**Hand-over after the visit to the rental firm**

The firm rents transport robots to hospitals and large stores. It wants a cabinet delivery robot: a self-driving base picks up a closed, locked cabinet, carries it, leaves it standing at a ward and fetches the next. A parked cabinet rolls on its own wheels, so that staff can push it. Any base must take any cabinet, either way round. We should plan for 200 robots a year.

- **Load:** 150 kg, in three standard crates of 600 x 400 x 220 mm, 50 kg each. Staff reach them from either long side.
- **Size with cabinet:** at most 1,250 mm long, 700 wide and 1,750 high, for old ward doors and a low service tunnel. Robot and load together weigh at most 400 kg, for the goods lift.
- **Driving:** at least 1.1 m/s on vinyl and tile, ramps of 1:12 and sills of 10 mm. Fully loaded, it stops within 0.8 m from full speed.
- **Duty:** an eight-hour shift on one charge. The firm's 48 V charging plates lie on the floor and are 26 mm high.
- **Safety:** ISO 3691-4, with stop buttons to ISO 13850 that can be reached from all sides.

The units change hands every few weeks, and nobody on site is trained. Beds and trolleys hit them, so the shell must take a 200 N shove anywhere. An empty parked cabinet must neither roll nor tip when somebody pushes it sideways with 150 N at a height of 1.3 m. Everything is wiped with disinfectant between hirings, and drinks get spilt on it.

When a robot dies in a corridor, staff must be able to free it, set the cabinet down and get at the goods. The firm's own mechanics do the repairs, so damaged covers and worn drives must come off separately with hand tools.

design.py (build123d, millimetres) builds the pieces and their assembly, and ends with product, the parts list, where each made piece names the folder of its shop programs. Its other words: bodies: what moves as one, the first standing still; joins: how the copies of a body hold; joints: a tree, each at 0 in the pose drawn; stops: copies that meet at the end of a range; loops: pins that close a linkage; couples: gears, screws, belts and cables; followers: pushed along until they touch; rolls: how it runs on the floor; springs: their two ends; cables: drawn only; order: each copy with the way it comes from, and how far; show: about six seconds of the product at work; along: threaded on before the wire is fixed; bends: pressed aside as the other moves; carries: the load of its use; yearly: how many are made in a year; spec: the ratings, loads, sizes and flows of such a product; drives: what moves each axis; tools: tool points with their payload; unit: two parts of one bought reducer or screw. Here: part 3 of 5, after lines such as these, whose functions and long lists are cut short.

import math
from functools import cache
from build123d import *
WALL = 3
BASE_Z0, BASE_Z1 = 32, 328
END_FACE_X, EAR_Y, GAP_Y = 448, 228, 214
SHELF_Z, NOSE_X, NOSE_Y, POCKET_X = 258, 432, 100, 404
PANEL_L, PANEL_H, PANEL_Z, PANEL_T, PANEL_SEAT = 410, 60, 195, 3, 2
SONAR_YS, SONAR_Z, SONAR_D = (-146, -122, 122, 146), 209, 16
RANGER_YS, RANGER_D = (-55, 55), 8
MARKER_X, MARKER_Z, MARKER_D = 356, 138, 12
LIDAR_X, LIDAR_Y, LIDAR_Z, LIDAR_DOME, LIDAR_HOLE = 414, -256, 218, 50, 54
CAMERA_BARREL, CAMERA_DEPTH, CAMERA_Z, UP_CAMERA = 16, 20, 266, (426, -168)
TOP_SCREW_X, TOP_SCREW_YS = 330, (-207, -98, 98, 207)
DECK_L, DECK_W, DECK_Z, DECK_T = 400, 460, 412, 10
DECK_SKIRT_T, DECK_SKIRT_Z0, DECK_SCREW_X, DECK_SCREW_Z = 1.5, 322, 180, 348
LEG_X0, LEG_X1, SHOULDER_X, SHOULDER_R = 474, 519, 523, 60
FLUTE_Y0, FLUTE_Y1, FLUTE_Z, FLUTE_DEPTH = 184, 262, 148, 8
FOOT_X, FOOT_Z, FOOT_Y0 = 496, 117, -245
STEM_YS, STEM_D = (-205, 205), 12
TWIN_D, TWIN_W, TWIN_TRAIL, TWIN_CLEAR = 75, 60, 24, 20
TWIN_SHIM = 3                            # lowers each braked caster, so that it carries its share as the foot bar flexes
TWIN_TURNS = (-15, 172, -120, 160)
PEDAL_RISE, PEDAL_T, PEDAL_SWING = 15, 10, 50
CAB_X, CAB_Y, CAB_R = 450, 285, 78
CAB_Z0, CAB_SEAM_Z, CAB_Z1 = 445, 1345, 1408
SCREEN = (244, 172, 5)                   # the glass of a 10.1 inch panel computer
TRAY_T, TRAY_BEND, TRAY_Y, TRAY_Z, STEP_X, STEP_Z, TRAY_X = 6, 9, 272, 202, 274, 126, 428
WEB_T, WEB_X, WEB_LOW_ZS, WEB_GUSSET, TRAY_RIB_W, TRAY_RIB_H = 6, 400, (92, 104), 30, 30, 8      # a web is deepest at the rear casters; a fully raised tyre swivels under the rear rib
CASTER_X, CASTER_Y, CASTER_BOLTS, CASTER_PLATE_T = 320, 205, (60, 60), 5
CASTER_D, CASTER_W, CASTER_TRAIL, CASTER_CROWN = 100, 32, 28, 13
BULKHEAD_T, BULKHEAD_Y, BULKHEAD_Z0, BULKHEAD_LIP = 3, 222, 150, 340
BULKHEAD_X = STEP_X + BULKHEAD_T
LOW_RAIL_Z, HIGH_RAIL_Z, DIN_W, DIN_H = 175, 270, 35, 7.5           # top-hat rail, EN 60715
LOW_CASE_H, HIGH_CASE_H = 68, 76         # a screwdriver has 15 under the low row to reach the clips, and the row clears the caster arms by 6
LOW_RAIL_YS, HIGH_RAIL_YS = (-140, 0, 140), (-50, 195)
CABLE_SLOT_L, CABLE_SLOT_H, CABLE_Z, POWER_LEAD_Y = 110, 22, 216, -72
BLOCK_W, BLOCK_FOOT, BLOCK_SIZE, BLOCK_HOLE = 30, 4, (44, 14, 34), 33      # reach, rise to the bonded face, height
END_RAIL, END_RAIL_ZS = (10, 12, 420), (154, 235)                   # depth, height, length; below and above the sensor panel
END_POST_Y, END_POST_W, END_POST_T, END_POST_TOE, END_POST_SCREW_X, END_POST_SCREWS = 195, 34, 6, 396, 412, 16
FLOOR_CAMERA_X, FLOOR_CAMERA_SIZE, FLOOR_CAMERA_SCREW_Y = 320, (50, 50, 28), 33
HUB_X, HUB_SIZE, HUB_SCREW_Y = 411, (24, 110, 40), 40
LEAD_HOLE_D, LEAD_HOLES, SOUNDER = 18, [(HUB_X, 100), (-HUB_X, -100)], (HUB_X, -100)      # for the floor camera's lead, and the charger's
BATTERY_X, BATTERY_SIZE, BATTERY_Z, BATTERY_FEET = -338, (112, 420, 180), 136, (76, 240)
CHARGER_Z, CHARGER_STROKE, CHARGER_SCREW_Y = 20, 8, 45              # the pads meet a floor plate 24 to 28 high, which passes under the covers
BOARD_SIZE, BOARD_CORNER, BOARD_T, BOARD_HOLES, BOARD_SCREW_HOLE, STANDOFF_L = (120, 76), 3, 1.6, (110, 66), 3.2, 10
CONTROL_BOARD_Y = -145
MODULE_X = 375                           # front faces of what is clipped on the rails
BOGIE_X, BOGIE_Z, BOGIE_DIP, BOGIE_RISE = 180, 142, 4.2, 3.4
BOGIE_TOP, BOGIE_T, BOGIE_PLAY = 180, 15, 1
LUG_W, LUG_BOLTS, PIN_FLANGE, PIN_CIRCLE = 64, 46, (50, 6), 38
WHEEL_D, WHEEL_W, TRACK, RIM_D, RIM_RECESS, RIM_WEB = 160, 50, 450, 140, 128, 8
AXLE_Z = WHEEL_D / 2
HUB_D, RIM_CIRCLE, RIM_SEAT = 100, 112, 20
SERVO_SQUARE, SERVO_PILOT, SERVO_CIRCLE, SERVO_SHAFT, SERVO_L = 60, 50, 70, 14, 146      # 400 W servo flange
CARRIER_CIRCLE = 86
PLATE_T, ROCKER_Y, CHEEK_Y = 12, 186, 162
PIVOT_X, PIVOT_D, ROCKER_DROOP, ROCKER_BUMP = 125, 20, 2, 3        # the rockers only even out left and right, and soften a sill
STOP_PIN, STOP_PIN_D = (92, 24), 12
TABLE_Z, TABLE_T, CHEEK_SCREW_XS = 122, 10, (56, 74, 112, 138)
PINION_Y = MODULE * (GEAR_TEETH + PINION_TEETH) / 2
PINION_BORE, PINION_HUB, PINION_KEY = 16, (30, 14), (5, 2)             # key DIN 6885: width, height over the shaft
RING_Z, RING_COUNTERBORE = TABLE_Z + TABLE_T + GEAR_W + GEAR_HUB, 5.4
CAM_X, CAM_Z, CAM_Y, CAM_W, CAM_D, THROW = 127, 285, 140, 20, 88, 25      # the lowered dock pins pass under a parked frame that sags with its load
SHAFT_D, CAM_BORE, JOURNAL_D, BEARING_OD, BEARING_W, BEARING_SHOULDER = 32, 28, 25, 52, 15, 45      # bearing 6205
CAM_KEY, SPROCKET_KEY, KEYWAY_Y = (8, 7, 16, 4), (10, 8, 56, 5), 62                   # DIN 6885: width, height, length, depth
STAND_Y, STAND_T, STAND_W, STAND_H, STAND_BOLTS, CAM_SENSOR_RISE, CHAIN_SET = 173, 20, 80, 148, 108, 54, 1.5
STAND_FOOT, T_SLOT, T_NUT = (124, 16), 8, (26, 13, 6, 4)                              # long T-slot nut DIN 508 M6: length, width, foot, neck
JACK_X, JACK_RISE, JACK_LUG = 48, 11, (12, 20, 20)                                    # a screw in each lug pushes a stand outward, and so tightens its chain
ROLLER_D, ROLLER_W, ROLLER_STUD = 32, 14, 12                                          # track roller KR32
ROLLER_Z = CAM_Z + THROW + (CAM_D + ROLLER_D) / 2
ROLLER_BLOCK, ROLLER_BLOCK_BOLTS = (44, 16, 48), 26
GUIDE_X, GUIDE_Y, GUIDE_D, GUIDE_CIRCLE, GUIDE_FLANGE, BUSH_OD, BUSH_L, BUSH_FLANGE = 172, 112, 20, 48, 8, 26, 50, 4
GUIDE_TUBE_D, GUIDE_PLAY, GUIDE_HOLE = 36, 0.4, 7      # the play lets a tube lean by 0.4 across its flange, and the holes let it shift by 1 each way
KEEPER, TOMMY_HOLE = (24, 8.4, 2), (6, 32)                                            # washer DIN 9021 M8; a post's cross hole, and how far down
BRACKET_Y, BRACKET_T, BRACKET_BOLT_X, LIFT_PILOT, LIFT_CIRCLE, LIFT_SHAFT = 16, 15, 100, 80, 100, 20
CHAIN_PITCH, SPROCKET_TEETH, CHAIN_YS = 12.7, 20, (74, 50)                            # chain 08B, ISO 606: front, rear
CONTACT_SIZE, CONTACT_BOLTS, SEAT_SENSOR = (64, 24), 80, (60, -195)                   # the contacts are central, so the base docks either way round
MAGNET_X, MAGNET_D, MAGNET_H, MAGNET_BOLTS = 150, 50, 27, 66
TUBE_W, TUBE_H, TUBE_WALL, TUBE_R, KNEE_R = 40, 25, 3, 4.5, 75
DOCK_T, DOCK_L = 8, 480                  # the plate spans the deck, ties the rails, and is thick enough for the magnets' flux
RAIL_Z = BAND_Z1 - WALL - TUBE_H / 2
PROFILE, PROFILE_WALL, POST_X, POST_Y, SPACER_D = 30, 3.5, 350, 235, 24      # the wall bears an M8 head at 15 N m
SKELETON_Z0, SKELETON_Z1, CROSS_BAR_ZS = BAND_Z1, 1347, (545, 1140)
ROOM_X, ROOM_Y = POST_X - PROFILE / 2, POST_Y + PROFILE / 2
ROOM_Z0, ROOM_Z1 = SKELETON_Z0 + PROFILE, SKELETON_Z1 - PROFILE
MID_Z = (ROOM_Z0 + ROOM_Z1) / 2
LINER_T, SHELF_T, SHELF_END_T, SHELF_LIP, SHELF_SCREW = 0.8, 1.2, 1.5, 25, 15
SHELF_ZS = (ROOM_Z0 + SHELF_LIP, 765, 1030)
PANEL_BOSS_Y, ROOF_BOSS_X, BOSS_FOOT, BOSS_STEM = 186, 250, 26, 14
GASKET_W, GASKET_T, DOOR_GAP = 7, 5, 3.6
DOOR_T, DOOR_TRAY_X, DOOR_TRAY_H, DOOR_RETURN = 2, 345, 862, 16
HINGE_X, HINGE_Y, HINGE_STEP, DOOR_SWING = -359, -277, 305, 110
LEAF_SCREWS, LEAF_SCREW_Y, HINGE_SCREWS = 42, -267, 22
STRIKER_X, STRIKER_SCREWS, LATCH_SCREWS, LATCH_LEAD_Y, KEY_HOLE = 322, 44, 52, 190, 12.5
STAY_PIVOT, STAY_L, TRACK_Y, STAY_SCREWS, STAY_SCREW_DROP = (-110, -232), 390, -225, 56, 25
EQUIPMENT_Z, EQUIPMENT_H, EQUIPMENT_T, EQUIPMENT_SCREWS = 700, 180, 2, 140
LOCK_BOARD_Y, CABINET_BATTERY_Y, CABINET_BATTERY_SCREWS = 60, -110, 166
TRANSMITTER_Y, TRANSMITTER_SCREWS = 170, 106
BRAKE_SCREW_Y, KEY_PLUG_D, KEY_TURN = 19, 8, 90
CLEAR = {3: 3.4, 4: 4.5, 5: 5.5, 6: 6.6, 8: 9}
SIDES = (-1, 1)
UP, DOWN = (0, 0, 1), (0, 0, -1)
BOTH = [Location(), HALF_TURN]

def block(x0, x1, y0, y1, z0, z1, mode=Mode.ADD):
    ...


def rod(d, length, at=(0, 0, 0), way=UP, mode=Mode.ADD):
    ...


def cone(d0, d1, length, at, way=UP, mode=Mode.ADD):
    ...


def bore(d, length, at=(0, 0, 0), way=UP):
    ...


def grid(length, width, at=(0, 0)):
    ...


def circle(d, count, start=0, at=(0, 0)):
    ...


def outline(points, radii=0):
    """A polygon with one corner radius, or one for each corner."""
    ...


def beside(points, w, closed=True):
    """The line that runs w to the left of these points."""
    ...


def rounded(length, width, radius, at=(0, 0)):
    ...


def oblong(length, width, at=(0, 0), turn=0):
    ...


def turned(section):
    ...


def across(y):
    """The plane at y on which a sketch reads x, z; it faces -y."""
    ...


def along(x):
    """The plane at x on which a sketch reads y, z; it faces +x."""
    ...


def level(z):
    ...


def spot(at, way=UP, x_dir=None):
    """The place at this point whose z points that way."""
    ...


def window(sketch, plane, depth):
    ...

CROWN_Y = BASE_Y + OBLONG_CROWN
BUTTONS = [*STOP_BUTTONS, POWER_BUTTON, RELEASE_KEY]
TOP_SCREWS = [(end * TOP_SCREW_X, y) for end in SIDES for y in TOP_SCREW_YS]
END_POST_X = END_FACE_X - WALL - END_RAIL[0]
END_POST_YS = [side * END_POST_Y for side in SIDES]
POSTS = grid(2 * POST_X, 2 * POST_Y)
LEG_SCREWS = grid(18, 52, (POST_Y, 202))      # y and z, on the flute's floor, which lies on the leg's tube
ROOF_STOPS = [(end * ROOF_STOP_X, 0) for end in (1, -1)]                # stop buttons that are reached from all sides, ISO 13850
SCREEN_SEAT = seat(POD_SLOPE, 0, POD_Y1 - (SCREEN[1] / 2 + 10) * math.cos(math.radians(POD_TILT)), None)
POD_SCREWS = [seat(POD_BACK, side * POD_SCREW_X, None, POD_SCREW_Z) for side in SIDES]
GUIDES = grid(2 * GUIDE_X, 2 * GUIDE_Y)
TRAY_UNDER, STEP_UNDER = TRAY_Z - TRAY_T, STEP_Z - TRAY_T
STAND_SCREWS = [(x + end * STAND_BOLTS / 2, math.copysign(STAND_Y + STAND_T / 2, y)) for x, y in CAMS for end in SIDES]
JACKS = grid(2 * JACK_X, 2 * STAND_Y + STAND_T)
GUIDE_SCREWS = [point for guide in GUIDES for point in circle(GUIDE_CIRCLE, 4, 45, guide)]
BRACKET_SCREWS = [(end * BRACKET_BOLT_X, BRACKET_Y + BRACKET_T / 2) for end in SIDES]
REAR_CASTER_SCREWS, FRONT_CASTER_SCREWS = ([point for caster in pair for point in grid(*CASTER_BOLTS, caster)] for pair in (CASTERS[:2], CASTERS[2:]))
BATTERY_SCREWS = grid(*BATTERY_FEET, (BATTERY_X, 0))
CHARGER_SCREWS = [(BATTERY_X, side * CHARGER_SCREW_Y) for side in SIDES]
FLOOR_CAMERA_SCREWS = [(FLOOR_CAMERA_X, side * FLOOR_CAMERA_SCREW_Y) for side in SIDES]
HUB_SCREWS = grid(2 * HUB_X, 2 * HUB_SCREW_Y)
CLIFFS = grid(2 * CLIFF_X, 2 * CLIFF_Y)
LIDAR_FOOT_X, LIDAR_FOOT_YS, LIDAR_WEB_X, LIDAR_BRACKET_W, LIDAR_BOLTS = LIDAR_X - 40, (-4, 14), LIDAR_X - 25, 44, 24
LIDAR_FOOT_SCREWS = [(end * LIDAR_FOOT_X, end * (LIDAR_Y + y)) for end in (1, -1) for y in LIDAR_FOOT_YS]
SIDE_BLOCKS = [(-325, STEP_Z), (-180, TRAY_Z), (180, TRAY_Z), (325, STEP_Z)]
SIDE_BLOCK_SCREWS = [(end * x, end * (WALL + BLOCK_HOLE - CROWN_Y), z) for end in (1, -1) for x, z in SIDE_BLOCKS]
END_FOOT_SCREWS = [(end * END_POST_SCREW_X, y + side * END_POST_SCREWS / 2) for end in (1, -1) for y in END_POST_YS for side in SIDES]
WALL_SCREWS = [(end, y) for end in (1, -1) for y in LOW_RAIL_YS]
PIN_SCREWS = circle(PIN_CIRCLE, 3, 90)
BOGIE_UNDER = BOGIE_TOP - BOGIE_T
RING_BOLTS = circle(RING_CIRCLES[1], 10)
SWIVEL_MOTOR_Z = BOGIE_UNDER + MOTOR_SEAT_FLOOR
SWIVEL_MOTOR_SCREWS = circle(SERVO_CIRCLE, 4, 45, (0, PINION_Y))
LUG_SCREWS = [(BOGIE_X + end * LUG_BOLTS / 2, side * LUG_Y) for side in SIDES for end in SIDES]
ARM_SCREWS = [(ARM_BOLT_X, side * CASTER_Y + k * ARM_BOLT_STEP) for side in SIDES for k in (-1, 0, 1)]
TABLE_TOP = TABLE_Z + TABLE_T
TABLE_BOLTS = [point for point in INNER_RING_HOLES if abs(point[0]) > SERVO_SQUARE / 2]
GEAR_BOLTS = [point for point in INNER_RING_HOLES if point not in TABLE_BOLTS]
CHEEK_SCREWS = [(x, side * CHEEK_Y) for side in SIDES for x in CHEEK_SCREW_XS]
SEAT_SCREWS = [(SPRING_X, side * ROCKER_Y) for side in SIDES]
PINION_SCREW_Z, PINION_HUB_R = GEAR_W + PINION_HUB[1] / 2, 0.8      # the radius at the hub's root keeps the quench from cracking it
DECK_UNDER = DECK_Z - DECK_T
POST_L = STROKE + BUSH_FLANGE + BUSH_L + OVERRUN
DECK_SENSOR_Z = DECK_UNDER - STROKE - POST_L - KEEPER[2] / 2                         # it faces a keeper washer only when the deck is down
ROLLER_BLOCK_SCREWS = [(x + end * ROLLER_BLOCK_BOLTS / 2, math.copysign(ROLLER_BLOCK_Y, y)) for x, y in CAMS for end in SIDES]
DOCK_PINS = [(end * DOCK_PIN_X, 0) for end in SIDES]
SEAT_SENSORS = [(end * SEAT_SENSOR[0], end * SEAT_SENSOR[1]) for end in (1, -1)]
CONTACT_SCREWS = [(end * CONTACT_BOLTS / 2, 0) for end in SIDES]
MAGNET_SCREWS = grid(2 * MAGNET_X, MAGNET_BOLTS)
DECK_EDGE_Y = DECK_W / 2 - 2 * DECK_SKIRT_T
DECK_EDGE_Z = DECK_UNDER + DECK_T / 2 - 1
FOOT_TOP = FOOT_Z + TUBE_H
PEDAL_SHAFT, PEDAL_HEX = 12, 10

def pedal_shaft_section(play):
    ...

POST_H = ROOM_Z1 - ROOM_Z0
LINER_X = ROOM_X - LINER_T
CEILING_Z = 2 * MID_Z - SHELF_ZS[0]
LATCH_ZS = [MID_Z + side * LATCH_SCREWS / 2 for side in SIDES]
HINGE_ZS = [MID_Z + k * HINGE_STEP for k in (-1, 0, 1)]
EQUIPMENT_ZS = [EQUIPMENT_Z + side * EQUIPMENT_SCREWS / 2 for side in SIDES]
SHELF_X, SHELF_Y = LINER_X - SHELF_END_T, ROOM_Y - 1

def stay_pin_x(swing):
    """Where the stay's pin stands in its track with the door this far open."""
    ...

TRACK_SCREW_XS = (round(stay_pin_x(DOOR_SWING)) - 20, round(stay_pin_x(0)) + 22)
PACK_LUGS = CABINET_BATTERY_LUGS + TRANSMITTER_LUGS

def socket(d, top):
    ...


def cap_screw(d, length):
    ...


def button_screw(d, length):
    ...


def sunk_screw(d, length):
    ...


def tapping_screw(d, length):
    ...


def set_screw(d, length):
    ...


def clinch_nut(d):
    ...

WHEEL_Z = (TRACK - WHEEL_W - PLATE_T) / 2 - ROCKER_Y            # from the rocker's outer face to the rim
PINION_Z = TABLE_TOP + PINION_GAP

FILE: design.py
def swivel_output():
    """Its end is z = 0."""
    with BuildPart() as shaft:
        rod(PINION_BORE - 0.02, SWIVEL_MOTOR_Z - PINION_Z + 39.95)
        block(PINION_BORE / 2 - 1, PINION_BORE, -PINION_BORE, PINION_BORE, 0, 30, Mode.SUBTRACT)
        block(-PINION_BORE / 2 - PINION_KEY[1], 0, -PINION_KEY[0] / 2, PINION_KEY[0] / 2, 2, 27)
    return shaft.part


LIFT_PLUG = (12, 37, -189)


def lift_gearmotor():
    with BuildPart() as case:
        extrude(rounded(90, 90, 6), amount=-12)
        rod(LIFT_PILOT - 0.04, 4)
        rod(80, 115, way=DOWN)
        extrude(rounded(SERVO_SQUARE, SERVO_SQUARE, 8), amount=-232)
        block(-LIFT_PLUG[0], LIFT_PLUG[0], 28, LIFT_PLUG[1] + 7, LIFT_PLUG[2] - 11, LIFT_PLUG[2] + 11)
        bore(LIFT_SHAFT + 0.1, 44, (0, 0, 4), DOWN)
        for x, y in circle(LIFT_CIRCLE, 4, 45):
            bore(6, 12, (x, y, 0), DOWN)
    return case.part


def lift_output():
    with BuildPart() as shaft:
        rod(LIFT_SHAFT - 0.02, 118, (0, 0, -39.95))
        block(0, LIFT_SHAFT / 2 + 2.5, -3, 3, 26, 78)
    return shaft.part


SPROCKET_R = CHAIN_PITCH / (2 * math.sin(math.pi / SPROCKET_TEETH))
CHAIN_W, CHAIN_DEPTH, TOOTH_W, SPROCKET_HUB, SPROCKET_SCREW = 13, 11.8, 7.2, 50, 6


def sprocket(rows, shaft, key_width, key_top):
    """Tooth rings at these heights, the first at z = 0, and a hub with a set screw over the key."""
    top = rows[-1] + CHAIN_W / 2
    with BuildPart() as wheel:
        rod(2 * SPROCKET_R - CHAIN_DEPTH - 0.1, top + CHAIN_W / 2, (0, 0, -CHAIN_W / 2))
        rod(SPROCKET_HUB, 13, (0, 0, top))
        with BuildSketch(*[level(z - TOOTH_W / 2) for z in rows]):
            Circle(SPROCKET_R + 2.5)
            with PolarLocations(SPROCKET_R + 1, SPROCKET_TEETH):
                Circle(5.3, mode=Mode.SUBTRACT)
        extrude(amount=TOOTH_W)
        bore(shaft, top + 30, (0, 0, -CHAIN_W))
        block(0, key_top + 0.3, -key_width / 2, key_width / 2, -CHAIN_W, top + 20, Mode.SUBTRACT)
        bore(6, SPROCKET_HUB, (0, 0, top + SPROCKET_SCREW), (1, 0, 0))
    return wheel.part


def chain():
    ring = lambda r: oblong(CAM_X + 2 * r, 2 * r)
    with BuildPart() as band:
        extrude(ring(SPROCKET_R + CHAIN_DEPTH / 2), amount=CHAIN_W / 2 - 0.2, both=True)
        extrude(ring(SPROCKET_R - CHAIN_DEPTH / 2), amount=CHAIN_W, both=True, mode=Mode.SUBTRACT)
        extrude(ring(SPROCKET_R + 2.8), amount=TOOTH_W / 2 + 0.2, both=True, mode=Mode.SUBTRACT)
    return band.part


def roller_stud():
    with BuildPart() as stud:
        rod(ROLLER_STUD, 25, way=DOWN)
        rod(20, 2.95)
        rod(16, ROLLER_W + 4)
        rod(20, 1.5, (0, 0, ROLLER_W + 3.05))
    return stud.part


# ---- Bought casters
CASTER_AXLE = (-CASTER_TRAIL, 0, CASTER_D / 2 - STEP_UNDER)
TWIN_AXLE = (TWIN_TRAIL, 0, TWIN_CLEAR + TWIN_SHIM + TWIN_D / 2 - FOOT_Z)
TWIN_DISC, TWIN_RIM = 16, 63
BRAKE_PIN_D, BRAKE_DRUM, BRAKE_CAM_D, BRAKE_FLAT = 5, (48, 12), 20, 6.8
BRAKE_PAD_D, BRAKE_PAD_TIP, BRAKE_PAD_H, BRAKE_GAP = 20, 8, 10, 0.9      # the stroke is 2.3 longer than the gap; tube, coat and shim scatter by 0.7
BRAKE_STROKE = round(BRAKE_CAM_D / 2 - BRAKE_FLAT, 1)
BRAKE_PAD_Z = round(TWIN_AXLE[2] + BRAKE_DRUM[0] / math.sqrt(2) - TWIN_TRAIL + BRAKE_PAD_TIP / 2 + BRAKE_GAP, 2)
SHOE_Z, SHOE_T, STEM_FOOT = BRAKE_PAD_Z + BRAKE_PAD_H, 2, 29


def caster_plate():
    with BuildPart() as plate:
        extrude(rounded(CASTER_BOLTS[0] + 20, CASTER_BOLTS[1] + 20, 8), amount=-CASTER_PLATE_T)
        rod(52, 8, way=DOWN)
        for x, y in grid(*CASTER_BOLTS):
            bore(CLEAR[8], CASTER_PLATE_T, (x, y, 0), DOWN)
        bore(16.1, 8, way=DOWN)
        bore(26.1, 4, way=DOWN)
    return plate.part


def caster_fork():
    x, _, z = CASTER_AXLE
    with BuildPart() as fork:
        rod(26, 3.5, (0, 0, -3.95))
        rod(16, 8, (0, 0, -10))
        rod(52, 8, (0, 0, -8.05), DOWN)
        cheek = outline([(18, -12), (-18, -12), (x - 12, z - 4), (x, z - 14), (x + 12, z)], [0, 0, 8, 8, 8])
        for side in SIDES:
            extrude(across(side * (CASTER_W / 2 + 2)) * cheek, amount=1.8, both=True)
        rod(10, CASTER_W + 12, (x, -CASTER_W / 2 - 6, z), (0, 1, 0))
    return fork.part


def twin_stem():
    with BuildPart() as stem:
        rod(STEM_D, TUBE_H)
        rod(34, 6, way=DOWN)
        rod(11, STEM_FOOT, way=DOWN)
        rod(14, 3, (0, 0, -STEM_FOOT))
    return stem.part


def twin_body():
    x, _, z = TWIN_AXLE
    hood = TWIN_W - 2 * TWIN_DISC - 0.4
    with BuildPart() as body:
        rod(TWIN_D - 3, hood, (x, -hood / 2, z), (0, 1, 0))
        rod(hood - 1, 44, (0, 0, -6.05), DOWN)
        rod(36, 8, (0, 0, -6.05), DOWN)
        bore(11.1, STEM_FOOT, way=DOWN)
        bore(14.1, 3.1, (0, 0, -STEM_FOOT - 0.05))
        bore(8.1, hood, (x, -hood / 2, z), (0, 1, 0))
    return body.part


def twin_wheels():
    """Both dished centres, on their axle along z."""
    inner, outer = TWIN_W / 2 - TWIN_DISC, TWIN_W / 2
    half = [(4, inner), (TWIN_RIM / 2, inner), (TWIN_RIM / 2, outer), (TWIN_RIM / 2 - 4, outer), (20, outer - 3), (13, outer - 3), (10, outer), (0, outer + 1)]
    with BuildPart() as wheels:
        turned([(r, -z) for r, z in half[::-1]] + half)
    return wheels.part


def lock_stem():
    """The stem of a central-lock caster is hollow."""
    with BuildPart() as stem:
        add(twin_stem())
        bore(BRAKE_PIN_D + 0.1, 80, (0, 0, -40))
    return stem.part


def lock_pin():
    """The pedal's cam presses it down, with its pad on to the wheels' drum, which also stops the swivel; a spring in the stem lifts it."""
    with BuildPart() as pin:
        rod(BRAKE_PIN_D, TWIN_SHIM + TUBE_H + PEDAL_RISE - BRAKE_FLAT - SHOE_Z, (0, 0, SHOE_Z))
        rod(BRAKE_PAD_D, SHOE_T, (0, 0, SHOE_Z))
    return pin.part


def lock_pad():
    """Rubber of 90 Shore A. Driven 2.3 past touching, its cone presses the drum with about 430 N, and the caster holds 160 N; 100 N at the worst scatter."""
    rise = (BRAKE_PAD_D - BRAKE_PAD_TIP) / 2
    with BuildPart() as pad:
        cone(BRAKE_PAD_TIP, BRAKE_PAD_D, rise, (0, 0, BRAKE_PAD_Z))
        rod(BRAKE_PAD_D, BRAKE_PAD_H - rise, (0, 0, BRAKE_PAD_Z + rise))
    return pad.part


def lock_body():
    x, _, z = TWIN_AXLE
    d, width = BRAKE_DRUM
    with BuildPart() as body:
        add(twin_body())
        bore(d + 0.6, width + 0.4, (x, -width / 2 - 0.2, z), (0, 1, 0))
        bore(BRAKE_PAD_D + 1, BRAKE_STROKE + 1 - STEM_FOOT - BRAKE_PAD_Z, (0, 0, -STEM_FOOT), DOWN)
    return body.part


def lock_wheels():
    with BuildPart() as wheels:
        add(twin_wheels())
        Cylinder(BRAKE_DRUM[0] / 2, BRAKE_DRUM[1])
    return wheels.part


BRAKE_BACK, BRAKE_FRONT, BRAKE_FOOT = -8, 14, 3


def brake_head():
    """Two screws hold it square on the foot bar, over the caster's pin; it has a detent at each end of the pedal's stroke."""
    with BuildPart() as head:
        block(BRAKE_BACK, BRAKE_FRONT - 3, -10, 10, 0, PEDAL_RISE)
        block(BRAKE_BACK, BRAKE_FRONT - 3, -BRAKE_SCREW_Y - 6, BRAKE_SCREW_Y + 6, 0, BRAKE_FOOT)
        rod(27, BRAKE_FRONT - BRAKE_BACK, (BRAKE_BACK, 0, PEDAL_RISE), (1, 0, 0))
        bore(BRAKE_PIN_D + 0.6, PEDAL_RISE)
        bore(PEDAL_SHAFT + 0.1, 40, (BRAKE_BACK, 0, PEDAL_RISE), (1, 0, 0))
        bore(BRAKE_CAM_D + 0.6, 8.4, (-4.2, 0, PEDAL_RISE), (1, 0, 0))
        bore(PEDAL_SHAFT + 1.6, 4.1, (7.95, 0, PEDAL_RISE), (1, 0, 0))
        for side in SIDES:
            bore(CLEAR[5], BRAKE_FOOT, (0, side * BRAKE_SCREW_Y, 0))
    return head.part


def brake_shaft():
    """Along z, with the hexagon for the pedal at its back. Its cam is a collar with a flat: the pin rides from there on to the round, where the pad can't turn it back."""
    with BuildPart() as shaft:
        rod(PEDAL_SHAFT, BRAKE_FRONT - BRAKE_BACK + 0.5, (0, 0, BRAKE_BACK - 0.5))
        rod(PEDAL_SHAFT + 1.5, 4, (0, 0, 8))
        socket(8, BRAKE_FRONT)
        rod(BRAKE_CAM_D, 8, (0, 0, -4))
        block(-PEDAL_SHAFT, PEDAL_SHAFT, -PEDAL_SHAFT, -BRAKE_FLAT, -4, 4, Mode.SUBTRACT)
        extrude(level(BRAKE_BACK - 0.5) * pedal_shaft_section(0), amount=-PEDAL_T)
        bore(5, 10, (0, 0, BRAKE_BACK - 0.5 - PEDAL_T))
    return shaft.part


def bar_bumper():
    with BuildPart() as bumper:
        extrude(across(0) * rounded(TUBE_W - 2 * TUBE_WALL + 0.2, TUBE_H - 2 * TUBE_WALL + 0.2, 1.5), amount=-16)
        extrude(across(0) * rounded(TUBE_W, TUBE_H, TUBE_R), amount=3)
        rod(34, 18, (-4, -17.5, -4))
    return bumper.part


# ---- Bought electrics
def din_rail(y0, y1, screws):
    half = [(DIN_H - 1, DIN_W / 2), (DIN_H - 1, 13.5), (0, 13.5)]
    line = [*half, *[(x, -z) for x, z in half[::-1]]]
    with BuildPart() as rail:
        extrude(across(y0) * outline([*line, *beside(line, 1, closed=False)[::-1]]), amount=y0 - y1)
        for y in screws:
            bore(CLEAR[5], 1, (0, y, 0), (1, 0, 0))
    return rail.part


PLUG_X = 330


def module(width, front=MODULE_X, height=LOW_CASE_H, plug=False, fins=0):
    """A case that clips on the top-hat rail, with a terminal strip in front."""
    depth, y, z = front - BULKHEAD_X, width / 2, height / 2
    with BuildPart() as case:
        block(DIN_H - 3.5, depth - 6, -y, y, -z, z)
        block(depth - 6, depth, 3 - y, y - 3, 6 - z, z - 6)
        block(DIN_H - 1.05, DIN_H, -y, y, -DIN_W / 2, DIN_W / 2, Mode.SUBTRACT)
        block(0, DIN_H, -y, y, -14.5, 14.5, Mode.SUBTRACT)
        for k in range(fins):
            block(14 + 9 * k, 19 + 9 * k, y - 8, y, -z, z, Mode.SUBTRACT)
        if plug:
            block(PLUG_X - BULKHEAD_X, PLUG_X - BULKHEAD_X + 22, -12, 10, z, CABLE_Z - LOW_RAIL_Z + 6)
    return case.part


def keyed_socket(width, at, way):
    """The hollow that takes a lead's plug one way round only."""
    half = width / 2
    extrude(spot(at, way) * outline([(-half, -half), (half, -half), (half, half / 2), (half / 2, half), (-half, half)]), amount=-SOCKET_DEPTH, mode=Mode.SUBTRACT)


SOCKET_DEPTH = 5
BATTERY_NOSE_X, BATTERY_TAIL, BATTERY_TAIL_Z = -STEP_X + 12, 15, 196


def battery():
    """Its main socket reaches through the bulkhead's slot; those of charger and power button lie on a block at its back."""
    nose, (x, y), low = BATTERY_NOSE_X - BATTERY_X, LEAD_HOLES[1], BATTERY_TAIL_Z - STEP_Z
    with BuildPart() as pack:
        extrude(level(BATTERY_Z - STEP_Z) * rounded(*BATTERY_SIZE[:2], 14), amount=BATTERY_SIZE[2])
        for side in SIDES:
            extrude(rounded(BATTERY_FEET[0] + 24, 24, 4, (0, side * BATTERY_FEET[1] / 2)), amount=BATTERY_Z - STEP_Z)
        for at in grid(*BATTERY_FEET):
            bore(6, 14, (*at, 0))
        block(0, nose, POWER_LEAD_Y - 12, POWER_LEAD_Y + 12, CABLE_Z - STEP_Z - 8, CABLE_Z - STEP_Z + 8)
        block(x - BATTERY_X - 12, 0, y - BATTERY_TAIL, y + BATTERY_TAIL, low, low + 24)
        keyed_socket(13, (nose, POWER_LEAD_Y, CABLE_Z - STEP_Z), (1, 0, 0))
        keyed_socket(13, (x - BATTERY_X, y, low), DOWN)
        keyed_socket(7, (x - BATTERY_X, y + BATTERY_TAIL, low + 14), (0, 1, 0))
    return pack.part


def charge_contacts():
    """Two sprung pads under a post."""
    with BuildPart() as contacts:
        extrude(rounded(60, 120, 8), amount=CHARGER_Z + CHARGER_STROKE + 4 - STEP_UNDER)
        for side in SIDES:
            extrude(rounded(44, 30, 4, (0, side * 32)), amount=CHARGER_Z - STEP_UNDER)
        chamfer(contacts.edges().group_by(Axis.Z)[0], 3)
        for side in SIDES:
            bore(5, 12, (0, side * CHARGER_SCREW_Y, 0), DOWN)
    return contacts.part


HUB_SOCKETS = [(x, y) for x in (-6, 6) for y in range(-45, 46, 15)]


def sensor_hub():
    with BuildPart() as hub:
        extrude(rounded(*HUB_SIZE[:2], 3), amount=HUB_SIZE[2])
        for side in SIDES:
            bore(4, 10, (0, side * HUB_SCREW_Y, 0))
        for x, y in HUB_SOCKETS:
            keyed_socket(8, (x, y, HUB_SIZE[2]), UP)
    return hub.part


EAR_T = 3


def floor_camera():
    """Hangs under the front step, where nothing lies between its lens and the floor."""
    length, width, height = FLOOR_CAMERA_SIZE
    with BuildPart() as unit:
        extrude(rounded(length, width, 5), amount=-height)
        extrude(rounded(16, 2 * FLOOR_CAMERA_SCREW_Y + 12, 3), amount=-EAR_T)
        rod(16, height + 4, way=DOWN)
        for side in SIDES:
            bore(CLEAR[4], EAR_T, (0, side * FLOOR_CAMERA_SCREW_Y, 0), DOWN)
    return unit.part


def lead_grommet():
    """Its flange lies on the step at z = 0."""
    with BuildPart() as grommet:
        rod(LEAD_HOLE_D + 5, 2)
        rod(LEAD_HOLE_D, TRAY_T + 1, way=DOWN)
        bore(LEAD_HOLE_D - 6, 20, (0, 0, -10))
    return grommet.part


BARREL_L, BARREL_THREAD, SENSOR_NUT = 38, 36, (12, 17, 4)


@cache
def barrel_sensor():
    """M12 x 1, looking down from z = 0."""
    with BuildPart() as sensor:
        rod(12, BARREL_THREAD)
        rod(8, BARREL_L)
    return sensor.part


LIDAR_PLUG, LIDAR_GAP, LIDAR_FOAM = (34, 10), 3, 4      # a foam collar closes the gap to the cover, so the dome has 2 of play in its hole
LIDAR_COLLAR = SHELF_Z - WALL - LIDAR_GAP - LIDAR_Z


def lidar():
    with BuildPart() as scanner:
        extrude(rounded(56, 56, 18), amount=LIDAR_COLLAR - 8)
        rod(LIDAR_HOLE + 6, 8, (0, 0, LIDAR_COLLAR - 8))
        rod(LIDAR_DOME, LIDAR_COLLAR + 8)
        with Locations((0, 0, LIDAR_COLLAR + 8)):
            Sphere(LIDAR_DOME / 2, arc_size1=0, align=(Align.CENTER, Align.CENTER, Align.MIN))
        rod(12, LIDAR_PLUG[0], (0, 0, LIDAR_PLUG[1]), (0, 1, 0))
        for side in SIDES:
            bore(4, 9, (0, side * LIDAR_BOLTS / 2, 0))
    return scanner.part


def camera(width, height, low, high):
    """A black window on the cover, thicker at its top where it looks down; the barrel goes through the wall."""
    with BuildPart() as unit:
        extrude(rounded(width, height, 2), amount=high)
        face = Plane(origin=(0, 0, (low + high) / 2 - 0.1), z_dir=(0, low - high, height))
        split(bisect_by=face, keep=Keep.BOTTOM)
        bore(12, 0.8, face.origin, -face.z_dir)
        rod(CAMERA_BARREL, CAMERA_DEPTH, way=DOWN)
    return unit.part


STOP_DEPTH = 30


def stop_button():
    with BuildPart() as button:
        rod(40, 11, (0, 0, 11))
        fillet(button.edges().sort_by(Axis.Z)[-1], 6)
        rod(29, 7)
        rod(22, STOP_DEPTH + 11, (0, 0, -STOP_DEPTH))
    return button.part


def power_button():
    with BuildPart() as button:
        rod(28, 3)
        rod(22, STOP_DEPTH + 4, (0, 0, -STOP_DEPTH))
    return button.part


def release_key():
    with BuildPart() as switch:
        add(power_button())
        block(-0.6, 0.6, -3.5, 3.5, -12, 4, Mode.SUBTRACT)
    return switch.part


def sounder():
    with BuildPart() as unit:
        rod(30, 8)
        rod(22, STOP_DEPTH, way=DOWN)
        for x, y in circle(14, 6):
            bore(4, 2, (x, y, 8), DOWN)
    return unit.part


def wire_saddle():
    """Cables pass along x."""
    with BuildPart() as saddle:
        extrude(rounded(20, 20, 3), amount=2)
        extrude(along(0) * rounded(14, 42, 1, (0, 21)), amount=2, both=True)
        window(rounded(10, 36, 2, (0, 22)), along(0), 3)
    return saddle.part


def slot_grommet():
    """Lines a bulkhead's cable slot; its flange lies on the face at z = 0."""
    with BuildPart() as grommet:
        extrude(oblong(CABLE_SLOT_L + 6, CABLE_SLOT_H + 6), amount=1.5)
        extrude(oblong(CABLE_SLOT_L, CABLE_SLOT_H), amount=-BULKHEAD_T - 1)
        window(oblong(CABLE_SLOT_L - 3, CABLE_SLOT_H - 3), Plane.XY, 10)
    return grommet.part


SONAR_DEPTH = 12


def sonar_bar():
    rise = SONAR_Z - PANEL_Z
    with BuildPart() as bar:
        extrude(rounded(2 * SONAR_YS[-1] + 22, 22, 4, (0, rise)), amount=-SONAR_DEPTH)
        for y in SONAR_YS:
            rod(SONAR_D, PANEL_T + 0.6, (y, rise, 0))
            bore(SONAR_D - 4, 0.8, (y, rise, PANEL_T + 0.6), DOWN)
        for y in RANGER_YS:
            rod(RANGER_D, PANEL_T, (y, rise, 0))
    return bar.part


MARKER_DEPTH, CONTACT_FLANGE = 20, 5


def marker_lamp():
    with BuildPart() as lamp:
        rod(MARKER_D, MARKER_DEPTH, way=DOWN)
    return lamp.part


CONTACT_BACK = 18


def contact_block(plate):
    """Its flange lies on a plate's back at z = 0, and its face is flush with the front.
    Its ten poles are five pairs (charge, ground twice, link A, link B), each pair opposite about the middle: turned half round, each pole meets its like."""
    with BuildPart() as piece:
        extrude(rounded(*CONTACT_SIZE, 3), amount=-plate)
        extrude(rounded(CONTACT_BOLTS + 12, CONTACT_SIZE[1] + 6, 4), amount=CONTACT_FLANGE)
        extrude(rounded(*CONTACT_SIZE, 3), amount=CONTACT_BACK)
        for x, y in CONTACT_SCREWS:
            bore(CLEAR[4], CONTACT_FLANGE, (x, y, 0))
    return piece.part


def holding_magnet():
    """Holds the docking plate down while the robot drives. Its flange lies under the deck at z = 0, and its face is flush with the top."""
    with BuildPart() as magnet:
        rod(MAGNET_D, MAGNET_H, (0, 0, -DECK_T))
        extrude(oblong(MAGNET_BOLTS + 20, 24, turn=90), amount=CONTACT_FLANGE)
        for side in SIDES:
            bore(CLEAR[4], CONTACT_FLANGE, (0, side * MAGNET_BOLTS / 2, 0))
    return magnet.part


CABINET_BATTERY = (148, 130, 50)


def cabinet_battery():
    with BuildPart() as pack:
        extrude(rounded(*CABINET_BATTERY[:2], 5), amount=CABINET_BATTERY[2])
        extrude(rounded(CABINET_BATTERY_SCREWS + 14, 24, 4), amount=3)
        for side in SIDES:
            bore(CLEAR[4], 3, (side * CABINET_BATTERY_SCREWS / 2, 0, 0))
    return pack.part


TRANSMITTER = (60, 90, 25)


def stop_transmitter():
    with BuildPart() as unit:
        extrude(rounded(*TRANSMITTER[:2], 5), amount=TRANSMITTER[2])
        extrude(rounded(24, TRANSMITTER_SCREWS + 14, 4), amount=3)
        for side in SIDES:
            bore(CLEAR[4], 3, (0, side * TRANSMITTER_SCREWS / 2, 0))
    return unit.part


SCREEN_DEPTH = 12


def touch_screen():
    """Two lugs reach back to the housing's wall."""
    with BuildPart() as screen:
        extrude(SCREEN_SEAT * rounded(*SCREEN[:2], 8), amount=SCREEN[2])
        extrude(SCREEN_SEAT * rounded(SCREEN[0] - 17, SCREEN[1] - 17, 4), amount=-SCREEN_DEPTH)
        for place in POD_SCREWS:
            rod(9, 57, place.offset(-WALL).origin, -place.z_dir)
            bore(4, 10, place.offset(-WALL).origin, -place.z_dir)
    return screen.part


# ---- Bought fittings of the doors
HINGE_H, KNUCKLE_D, KNUCKLE_H, LEAF_T = 60, 9, 24, 3
POST_SIDE, POST_FACE = -POST_X - PROFILE / 2 - HINGE_X, -ROOM_Y - HINGE_Y      # seen from the hinge's axis
TRAY_SIDE = -DOOR_TRAY_X - HINGE_X


def hinge_arm():
    back, end = POST_SIDE - LEAF_T, POST_FACE + PROFILE - 2
    arm = [(0.5, 0), (0.5 + LEAF_T, 0), (0.5 + LEAF_T, 19), (POST_SIDE, POST_FACE - 1.5), (POST_SIDE, end), (back, end), (back, POST_FACE - 4), (0.5, 16.5)]
    with BuildPart() as piece:
        extrude(outline(arm), amount=KNUCKLE_H / 2, both=True)
        block(back, POST_SIDE, POST_FACE, end, -HINGE_SCREWS + 3, HINGE_SCREWS - 3)
        rod(KNUCKLE_D, KNUCKLE_H, (0, 0, -KNUCKLE_H / 2))
        rod(5, HINGE_H, (0, 0, -HINGE_H / 2))
        for side in SIDES:
            bore(CLEAR[4], LEAF_T, (back, POST_FACE + PROFILE / 2, side * HINGE_SCREWS / 2), (1, 0, 0))
    return piece.part


def hinge_leaf():
    with BuildPart() as piece:
        rod(KNUCKLE_D, HINGE_H, (0, 0, -HINGE_H / 2))
        block(0, TRAY_SIDE, -4, -1, -HINGE_H / 2, HINGE_H / 2)
        block(TRAY_SIDE - LEAF_T, TRAY_SIDE, -4, 18, -HINGE_H / 2, HINGE_H / 2)
        bore(KNUCKLE_D + 0.6, KNUCKLE_H + 0.1, (0, 0, -KNUCKLE_H / 2 - 0.05))
        bore(5.1, HINGE_H, (0, 0, -HINGE_H / 2))
        for side in SIDES:
            bore(CLEAR[4], LEAF_T, (TRAY_SIDE, LEAF_SCREW_Y - HINGE_Y, side * LEAF_SCREWS / 2), (-1, 0, 0))
    return piece.part


LATCH_T, STRIKER_L, STRIKER_HEAD, STRIKER_NECK = 27, 24, 16, 5
KEY_BARREL_L = CAB_Y - ROOM_Y - DOOR_GAP


def latch():
    """The pocket lets the striker's head turn."""
    pocket = STRIKER_HEAD / 2 + 1.5
    with BuildPart() as piece:
        extrude(along(LINER_X) * rounded(78, LATCH_SCREWS + 18, 4, (40 - ROOM_Y, 0)), amount=-LATCH_T)
        block(STRIKER_X - pocket, STRIKER_X + pocket, -ROOM_Y, STRIKER_L - 2 - ROOM_Y, -pocket, pocket, Mode.SUBTRACT)
        for side in SIDES:
            bore(CLEAR[4], LATCH_T, (LINER_X, -POST_Y, side * LATCH_SCREWS / 2), (-1, 0, 0))
    return piece.part


def striker_plate():
    extrude(rounded(20, STRIKER_SCREWS + 12, 3), amount=2)
    for side in SIDES:
        bore(CLEAR[4], 2, (0, side * STRIKER_SCREWS / 2, 0))


def striker_head():
    rod(STRIKER_NECK, STRIKER_L)
    extrude(level(STRIKER_L) * oblong(STRIKER_HEAD, STRIKER_NECK + 0.4, turn=90), amount=-4)


def striker():
    with BuildPart() as piece:
        striker_plate()
        striker_head()
    return piece.part


def key_lock():
    """A quarter groove takes the plug's lug."""
    with BuildPart() as lock:
        striker_plate()
        rod(KEY_HOLE - 0.5, KEY_BARREL_L, way=DOWN)
        bore(KEY_PLUG_D + 0.1, 2 * KEY_BARREL_L, (0, 0, -KEY_BARREL_L))
        groove = outline([(-1, -1), (KEY_PLUG_D, -1), (KEY_PLUG_D, KEY_PLUG_D), (-1, KEY_PLUG_D)]) & Face(Wire.make_circle(KEY_PLUG_D / 2 + 1.3))
        extrude(level(-6.05) * groove, amount=4.1, mode=Mode.SUBTRACT)
    return lock.part


def key_plug():
    """Without power, a quarter turn of the key lays the striker's head along the latch's fork, and it comes out."""
    with BuildPart() as plug:
        rod(KEY_PLUG_D, KEY_BARREL_L + 2, (0, 0, -KEY_BARREL_L))
        block(0, KEY_PLUG_D / 2 + 1, -1, 1, -6, -2)
        block(-0.6, 0.6, -3, 3, -KEY_BARREL_L, -12, Mode.SUBTRACT)
        striker_head()
    return plug.part


TRACK_T, STAY_T, STAY_PIN = 8, 3, 8
ARM_Z = -TRACK_T - 0.5 - STAY_T          # the parts of a stay hang from the ceiling at z = 0
STAY_REACH = STAY_PIVOT[1] + ROOM_Y + DOOR_GAP


def stay_track():
    """The end of its slot stops the door."""
    first, last = stay_pin_x(DOOR_SWING) + 0.1, stay_pin_x(0) + 6
    slot = lambda width: oblong(last - first + width, width, ((first + last) / 2, 0))
    with BuildPart() as track:
        block(TRACK_SCREW_XS[0] - 8, TRACK_SCREW_XS[1] + 8, -10, 10, -TRACK_T, 0)
        extrude(level(-TRACK_T) * slot(STAY_PIN + 0.2), amount=TRACK_T - 1, mode=Mode.SUBTRACT)
        extrude(level(-4.6) * slot(STAY_PIN + 7), amount=3.6, mode=Mode.SUBTRACT)
        for x in TRACK_SCREW_XS:
            bore(CLEAR[4], TRACK_T, (x, 0, 0), DOWN)
    return track.part


def stay_arm():
    """From the door's pivot along x to the pin that runs in the track."""
    with BuildPart() as arm:
        extrude(level(ARM_Z) * oblong(STAY_L + 18, 18, (STAY_L / 2, 0)), amount=STAY_T)
        rod(STAY_PIN, -1.5 - ARM_Z, (STAY_L, 0, ARM_Z))
        rod(STAY_PIN + 6, 3, (STAY_L, 0, -4.5))
        rod(6, STAY_T + 2, (0, 0, ARM_Z), DOWN)
        rod(10, 1.8, (0, 0, ARM_Z - STAY_T - 0.2), DOWN)
    return arm.part


def stay_bracket():
    """Round the arm's pivot; the door lies toward -y."""
    with BuildPart() as bracket:
        block(-STAY_SCREWS / 2 - 10, STAY_SCREWS / 2 + 10, -STAY_REACH, STAY_T - STAY_REACH, ARM_Z - 0.1, -STAY_SCREW_DROP - 9)
        extrude(level(ARM_Z - 0.1) * outline([(-22, -STAY_REACH), (22, -STAY_REACH), (9, 9), (-9, 9)], [0, 0, 8, 8]), amount=-STAY_T)
        bore(6.1, STAY_T + 1, (0, 0, ARM_Z), DOWN)
        for end in SIDES:
            bore(CLEAR[4], STAY_T, (end * STAY_SCREWS / 2, -STAY_REACH, -STAY_SCREW_DROP), (0, 1, 0))
    return bracket.part


def door_gasket():
    """Drawn free: the shut door squeezes it from 5 to 3.6, with about 30 N at the latch."""
    with BuildPart() as gasket:
        extrude(rounded(2 * (ROOM_X + GASKET_W), POST_H + 2 * GASKET_W, 8), amount=GASKET_T)
        extrude(rounded(2 * ROOM_X, POST_H, 1), amount=GASKET_T, mode=Mode.SUBTRACT)
    return gasket.part


# ---- Where the copies go
def upright(at, way):
    """The place whose z points that way and whose y points up."""
    return spot(at, way, Vector(UP).cross(Vector(way)))


def over(points, z, way=UP):
    return [spot((x, y, z), way) for x, y in points]


def within(places, inner):
    """The inner places, on each of these."""
    return [place * part for place in places for part in inner]


def rocker_face(side, y=0):
    """On a wheel's axis, y outside its rocker's outer face, with x up."""
    return spot((0, side * (ROCKER_Y + PLATE_T / 2 + y), AXLE_Z), (0, side, 0), UP)


def on_shaft(x, y, way=1):
    """On an axis of the lift, with x up."""
    return spot((x, y, CAM_Z), (0, way, 0), UP)


FLIP = Rot(180, 0, 0)
OUT, IN, FAR, NEAR = (1, 0, 0), (-1, 0, 0), (0, 1, 0), (0, -1, 0)
SHAFT_XS = (CAM_X, -CAM_X)
CAM_SEATS = [(x, side) for x in SHAFT_XS for side in SIDES]
ROLLERS = [spot((x, side * (CAM_Y - 1), ROLLER_Z), (0, side, 0)) for x, side in CAM_SEATS]
SPROCKET_KEY_TOP = SHAFT_D / 2 + SPROCKET_KEY[1] - SPROCKET_KEY[3]
CHAIN_STEP = CHAIN_YS[0] - CHAIN_YS[1]
PINION_PLACE = Pos(0, PINION_Y, PINION_Z)
PIN_SEATS = [upright((BOGIE_X, side * (TRAY_Y + WEB_T + PIN_FLANGE[1]), BOGIE_Z), (0, -side, 0)) for side in SIDES]
LUG_BUSHES = [spot((BOGIE_X, side * (TRAY_Y - BOGIE_PLAY), BOGIE_Z), (0, -side, 0)) for side in SIDES]
ROOF_BUTTONS = over(ROOF_STOPS, CAB_Z1)
SOUNDER_PLACE = spot((*SOUNDER, STEP_UNDER), DOWN)
PANELS = [half * along(END_FACE_X - PANEL_SEAT).location * Pos(0, PANEL_Z) for half in BOTH]
MARKERS = [half * across(-CROWN_Y).location * Pos(end * MARKER_X, MARKER_Z) * Rot(0, 0, 90 - 90 * end) for half in BOTH for end in SIDES]
LIDARS = [half * Pos(LIDAR_X, LIDAR_Y, LIDAR_Z) for half in BOTH]
CONTROL_BOARD = along(STEP_X + STANDOFF_L).location * Pos(CONTROL_BOARD_Y, HIGH_RAIL_Z)
LOCK_BOARD = along(POST_X + PROFILE / 2 + STANDOFF_L).location * Pos(LOCK_BOARD_Y, EQUIPMENT_Z)
SLEEVES = [half * Pos(FOOT_X, y, FOOT_Z) for y in STEM_YS for half in BOTH]           # the two that are braked, then the two plain ones
STEMS = [place * Pos(0, 0, -shim) for place, shim in zip(SLEEVES, (TWIN_SHIM, TWIN_SHIM, 0, 0))]
TWINS = [Pos(stem.position) * Rot(0, 0, turn) for stem, turn in zip(STEMS, TWIN_TURNS)]
TWIN_AXLES = within(TWINS, [spot(TWIN_AXLE, FAR)])
TREADS = [Pos(0, 0, -TWIN_W / 2), Pos(0, 0, TWIN_W / 2 - TWIN_DISC)]
BRAKES = [half * Pos(FOOT_X, STEM_YS[0], FOOT_TOP) for half in BOTH]
BRAKE_AXES = within(BRAKES, [upright((0, 0, PEDAL_RISE), OUT)])
PEDAL_BACK = BRAKE_BACK - 0.5 - PEDAL_T
DOORS = [Pos(0, 0, MID_Z), Pos(0, 0, MID_Z) * FLIP]
HINGES = within(DOORS, [Pos(HINGE_X, HINGE_Y, z - MID_Z) for z in HINGE_ZS])
STRIKERS = within(DOORS, [upright((STRIKER_X, -ROOM_Y - DOOR_GAP, 0), FAR)])
SHELVES = [*[Pos(0, 0, z) for z in SHELF_ZS], Pos(0, 0, CEILING_Z) * FLIP]
STAY_PIVOTS = [Pos(STAY_PIVOT[0], -side * STAY_PIVOT[1], CEILING_Z) for side in SIDES]

STAY_TURN = math.degrees(math.asin((TRACK_Y - STAY_PIVOT[1]) / STAY_L))
STAY_BRACKETS = [pivot * half for pivot, half in zip(STAY_PIVOTS, BOTH)]
STAY_HOLES = within(STAY_BRACKETS, [spot((end * STAY_SCREWS / 2, -STAY_REACH, -STAY_SCREW_DROP), FAR) for end in SIDES])
TRACK_HOLES = [(x, -side * TRACK_Y) for side in SIDES for x in TRACK_SCREW_XS]
LEAF_HOLES = [spot((TRAY_SIDE, LEAF_SCREW_Y - HINGE_Y, side * LEAF_SCREWS / 2), IN) for side in SIDES]
STRIKER_HOLES = [Pos(0, side * STRIKER_SCREWS / 2) for side in SIDES]
PANEL_POINTS = [(side * PANEL_BOSS_Y, z) for z in CROSS_BAR_ZS for side in SIDES]
ROOF_POINTS = grid(2 * ROOF_BOSS_X, 2 * POST_Y)
POST_BACK = POST_X + PROFILE / 2
JACK_SCREW_L, JACK_TIP_X = 35, CAM_X - STAND_FOOT[0] / 2
DECK_SENSOR_Y = KEEPER[0] / 2 + 1 - GUIDE_Y

PLACES = {
    "Lug screw": over(LUG_SCREWS, BOGIE_TOP),
    "Arm screw": over(ARM_SCREWS, BOGIE_TOP),
    "Pin screw": within(PIN_SEATS, over(PIN_SCREWS, 0, DOWN)),
    "Ring screw": over(RING_BOLTS, RING_Z + RING_COUNTERBORE, DOWN),
    "Gear screw": over(GEAR_BOLTS, TABLE_TOP, DOWN),
    "Table screw": over(TABLE_BOLTS, TABLE_Z, DOWN),
    "Cheek screw": over(CHEEK_SCREWS, TABLE_TOP),
    "Seat screw": over(SEAT_SCREWS, TABLE_TOP),
    "Pivot screw": [spot((PIVOT_X, side * (CHEEK_Y + PLATE_T / 2), AXLE_Z), (0, side, 0)) for side in SIDES],
    "Pivot nut": [spot((PIVOT_X, side * (CHEEK_Y - PLATE_T / 2), AXLE_Z), (0, -side, 0)) for side in SIDES],
    "Stop screw": [spot((STOP_PIN[0], side * (CHEEK_Y + PLATE_T / 2), AXLE_Z + STOP_PIN[1]), (0, side, 0)) for side in SIDES],
    "Carrier screw": within([rocker_face(side) for side in SIDES], over(circle(CARRIER_CIRCLE, 4), -PLATE_T, DOWN)),
    "Servo screw": within([rocker_face(side) for side in SIDES], over(circle(SERVO_CIRCLE, 4, 45), -PLATE_T - 8, DOWN)),
    "Rim screw": within([rocker_face(side, WHEEL_Z) for side in SIDES], over(circle(RIM_CIRCLE, 6), RIM_SEAT + RIM_WEB)),
    "Swivel motor screw": over(SWIVEL_MOTOR_SCREWS, BOGIE_UNDER, DOWN),
    "Pinion set screw": [PINION_PLACE * spot((PINION_HUB[0] / 2, 0, PINION_SCREW_Z), OUT)],
    "Caster screw": over(REAR_CASTER_SCREWS + FRONT_CASTER_SCREWS, STEP_UNDER - CASTER_PLATE_T, DOWN),
    "Caster nut": over(REAR_CASTER_SCREWS, STEP_Z),
    "Guide washer": over(GUIDE_SCREWS, TRAY_UNDER, DOWN),
    "Guide screw": over(GUIDE_SCREWS, TRAY_UNDER - 1.2, DOWN),
    "Stand nut": over(STAND_SCREWS, TRAY_UNDER),
    "Stand washer": over(STAND_SCREWS, TRAY_Z + STAND_FOOT[1]),
    "Stand screw": over(STAND_SCREWS, TRAY_Z + STAND_FOOT[1] + 1.6),
    "Jack screw": [spot((math.copysign(JACK_TIP_X - JACK_SCREW_L, x), y, TRAY_Z + JACK_RISE), (-x, 0, 0)) for x, y in JACKS],
    "Jack nut": [spot((math.copysign(JACK_X - JACK_LUG[0] / 2, x), y, TRAY_Z + JACK_RISE), (-x, 0, 0)) for x, y in JACKS],
    "Bracket screw": over(BRACKET_SCREWS, TRAY_UNDER, DOWN),
    "Lift motor screw": within([spot((0, BRACKET_Y, CAM_Z), FAR)], over(circle(LIFT_CIRCLE, 4, 45), BRACKET_T)),
    "Sprocket set screw": [spot((x, y + CHAIN_W / 2 + SPROCKET_SCREW, CAM_Z + SPROCKET_KEY_TOP + 6)) for x, y in zip(SHAFT_XS, CHAIN_YS)],
    "Drive set screw": [spot((0, CHAIN_YS[0] + CHAIN_W / 2 + SPROCKET_SCREW, CAM_Z + LIFT_SHAFT / 2 + 14.5))],
    "Roller nut": [spot((x, side * (CAM_Y - 1 - ROLLER_BLOCK[1]), ROLLER_Z), (0, -side, 0)) for x, side in CAM_SEATS],
    "Roller block screw": over(ROLLER_BLOCK_SCREWS, DECK_Z),
    "Post screw": over(GUIDES, DECK_Z),
    "Keeper washer": over(GUIDES, DECK_UNDER - POST_L, DOWN),
    "Keeper screw": over(GUIDES, DECK_UNDER - POST_L - KEEPER[2], DOWN),
    "Dock pin washer": over(DOCK_PINS, DECK_UNDER, DOWN),
    "Dock pin screw": over(DOCK_PINS, DECK_UNDER - 1.6, DOWN),
    "Contact screw": over(CONTACT_SCREWS + MAGNET_SCREWS, DECK_UNDER - CONTACT_FLANGE, DOWN),
    "Skirt nut": within(BOTH, [spot((DECK_SCREW_X, side * DECK_EDGE_Y, DECK_SCREW_Z), (0, -side, 0)) for side in SIDES]),
    "Skirt screw": within(BOTH, [spot((end * DECK_SCREW_X, -DECK_W / 2, z), NEAR) for end in SIDES for z in (DECK_SCREW_Z, DECK_EDGE_Z)]),
    "Bulkhead screw": [spot((end * (BULKHEAD_X + (end > 0)), end * y, LOW_RAIL_Z), (end, 0, 0)) for end, y in WALL_SCREWS],
    "Rail nut": [spot((STEP_X, y, HIGH_RAIL_Z), IN) for y in HIGH_RAIL_YS],
    "Rail screw": [spot((BULKHEAD_X + 1, y, HIGH_RAIL_Z), OUT) for y in HIGH_RAIL_YS],
    "Lip nut": within(BOTH, over([(TOP_SCREW_X, y) for y in TOP_SCREW_YS], BASE_Z1 - WALL - BULKHEAD_T, DOWN)),
    "Top cover screw": over(TOP_SCREWS, BASE_Z1),
    "Standoff": within([CONTROL_BOARD, LOCK_BOARD], over(grid(*BOARD_HOLES), -STANDOFF_L)),
    "Board screw": within([CONTROL_BOARD, LOCK_BOARD], over(grid(*BOARD_HOLES), BOARD_T)),
    "Battery screw": over(BATTERY_SCREWS, STEP_UNDER, DOWN),
    "Charge contact screw": over(CHARGER_SCREWS, STEP_Z),
    "Hub screw": over(HUB_SCREWS, STEP_UNDER, DOWN),
    "Floor camera screw": over(FLOOR_CAMERA_SCREWS, STEP_UNDER - EAR_T, DOWN),
    "Lidar screw": within(LIDARS, over([(0, side * LIDAR_BOLTS / 2) for side in SIDES], -BULKHEAD_T, DOWN)),
    "Lidar foot screw": over(LIDAR_FOOT_SCREWS, STEP_Z + BULKHEAD_T),
    "Cover block": within(BOTH, [Pos(x, WALL - CROWN_Y, z + BLOCK_FOOT) * Rot(0, 0, -90) * FLIP for x, z in SIDE_BLOCKS]),
    "Cover screw": [spot((x, y, z + BLOCK_FOOT)) for x, y, z in SIDE_BLOCK_SCREWS],
    "End rail screw": within(BOTH, [spot((END_POST_X - END_POST_T, y, z), IN) for y in END_POST_YS for z in END_RAIL_ZS]),
    "End post screw": over(END_FOOT_SCREWS, STEP_Z + END_POST_T),
    "Button nut": [*within([place.location for place in BUTTONS] + ROOF_BUTTONS, [spot((0, 0, -WALL), DOWN)]), Pos(*SOUNDER, STEP_Z)],
    "Cam sensor nut": [spot((CAM_X, -STAND_Y - STAND_T, CAM_Z + side * CAM_SENSOR_RISE), NEAR) for side in SIDES],
    "Deck sensor nut": [spot((GUIDE_X, GUIDE_TUBE_D / 2 - GUIDE_Y, DECK_SENSOR_Z), FAR)],
    "Seat sensor nut": over(SEAT_SENSORS, DECK_UNDER, DOWN),
    "Floor sensor nut": over(CLIFFS, STEP_Z),
    "Brake screw": within(BRAKES, over([(0, side * BRAKE_SCREW_Y) for side in SIDES], BRAKE_FOOT)),
    "Leg cover screw": within(BOTH, [spot((LEG_X1 - FLUTE_DEPTH, y, z), OUT) for y, z in LEG_SCREWS]),
    "Pedal washer": within(BRAKE_AXES, [spot((0, 0, PEDAL_BACK), DOWN)]),
    "Pedal screw": within(BRAKE_AXES, [spot((0, 0, PEDAL_BACK - 1.2), DOWN)]),
    "Pad screw": over(CONTACT_SCREWS, DECK_Z + DOCK_T + CONTACT_FLANGE),
    "Cabinet bolt": over(POSTS, RAIL_Z + TUBE_H / 2 - TUBE_WALL, DOWN),
    "Top rail bolt": over(POSTS, SKELETON_Z1),
    "Cross bar bolt": [spot((end * POST_X, side * ROOM_Y, z), (0, side, 0)) for end in (1, -1) for z in CROSS_BAR_ZS for side in SIDES],
    "Shelf screw": within(SHELVES, [spot((end * SHELF_X, side * POST_Y, SHELF_SCREW), (-end, 0, 0)) for end in SIDES for side in SIDES]),
    "Latch screw": within(DOORS, [spot((LINER_X - LATCH_T, -POST_Y, z - MID_Z), IN) for z in LATCH_ZS]),
    "Hinge screw": within(HINGES, [spot((POST_SIDE - LEAF_T, POST_FACE + PROFILE / 2, side * HINGE_SCREWS / 2), IN) for side in SIDES]),
    "Leaf nut": within(within(HINGES, LEAF_HOLES), [spot((0, 0, -DOOR_T), DOWN)]),
    "Leaf screw": within(within(HINGES, LEAF_HOLES), [Pos(0, 0, LEAF_T)]),
    "Striker nut": within(within(STRIKERS, STRIKER_HOLES), [spot((0, 0, -DOOR_T), DOWN)]),
    "Striker screw": within(within(STRIKERS, STRIKER_HOLES), [Pos(0, 0, 2)]),
    "Stay nut": within(STAY_HOLES, [spot((0, 0, -DOOR_T), DOWN)]),
    "Stay screw": within(STAY_HOLES, [Pos(0, 0, STAY_T)]),
    "Track nut": over(TRACK_HOLES, CEILING_Z + SHELF_T),
    "Track screw": over(TRACK_HOLES, CEILING_Z - TRACK_T, DOWN),
    "Equipment screw": [spot((POST_BACK + EQUIPMENT_T, side * POST_Y, z), OUT) for side in SIDES for z in EQUIPMENT_ZS],
    "Pack nut": [spot((POST_BACK, y, z), IN) for y, z in PACK_LUGS],
    "Pack screw": [spot((POST_BACK + EQUIPMENT_T + 3, y, z), OUT) for y, z in PACK_LUGS],
    "Panel boss": within(BOTH, [spot((POST_BACK, y, z), OUT) for y, z in PANEL_POINTS]),
    "Panel screw": within(BOTH, [spot((LINER_X, y, z), IN) for y, z in PANEL_POINTS]),
    "Roof screw": over(ROOF_POINTS, ROOM_Z1, DOWN),
    "Screen screw": [Pos(0, 0, CAB_Z1) * place.location for place in POD_SCREWS],
}

# Each standard fastener: what it is bought as, and its model. Machine screws that go into metal get medium threadlocker.
CAP = lambda d, length: (f"ISO4762 M{d}x{length}", lambda: cap_screw(d, length))
BUTTON = lambda d, length: (f"ISO7380 M{d}x{length}", lambda: button_screw(d, length))
SUNK = lambda d, length: (f"ISO10642 M{d}x{length}", lambda: sunk_screw(d, length))
SET = lambda d, length: (f"ISO4026 M{d}x{length}", lambda: set_screw(d, length))
TAPPING = lambda d, length: (f"TAPPING {d}x{length}", lambda: tapping_screw(d, length))
CLINCH = lambda d: (f"CLINCH M{d}", lambda: clinch_nut(d))
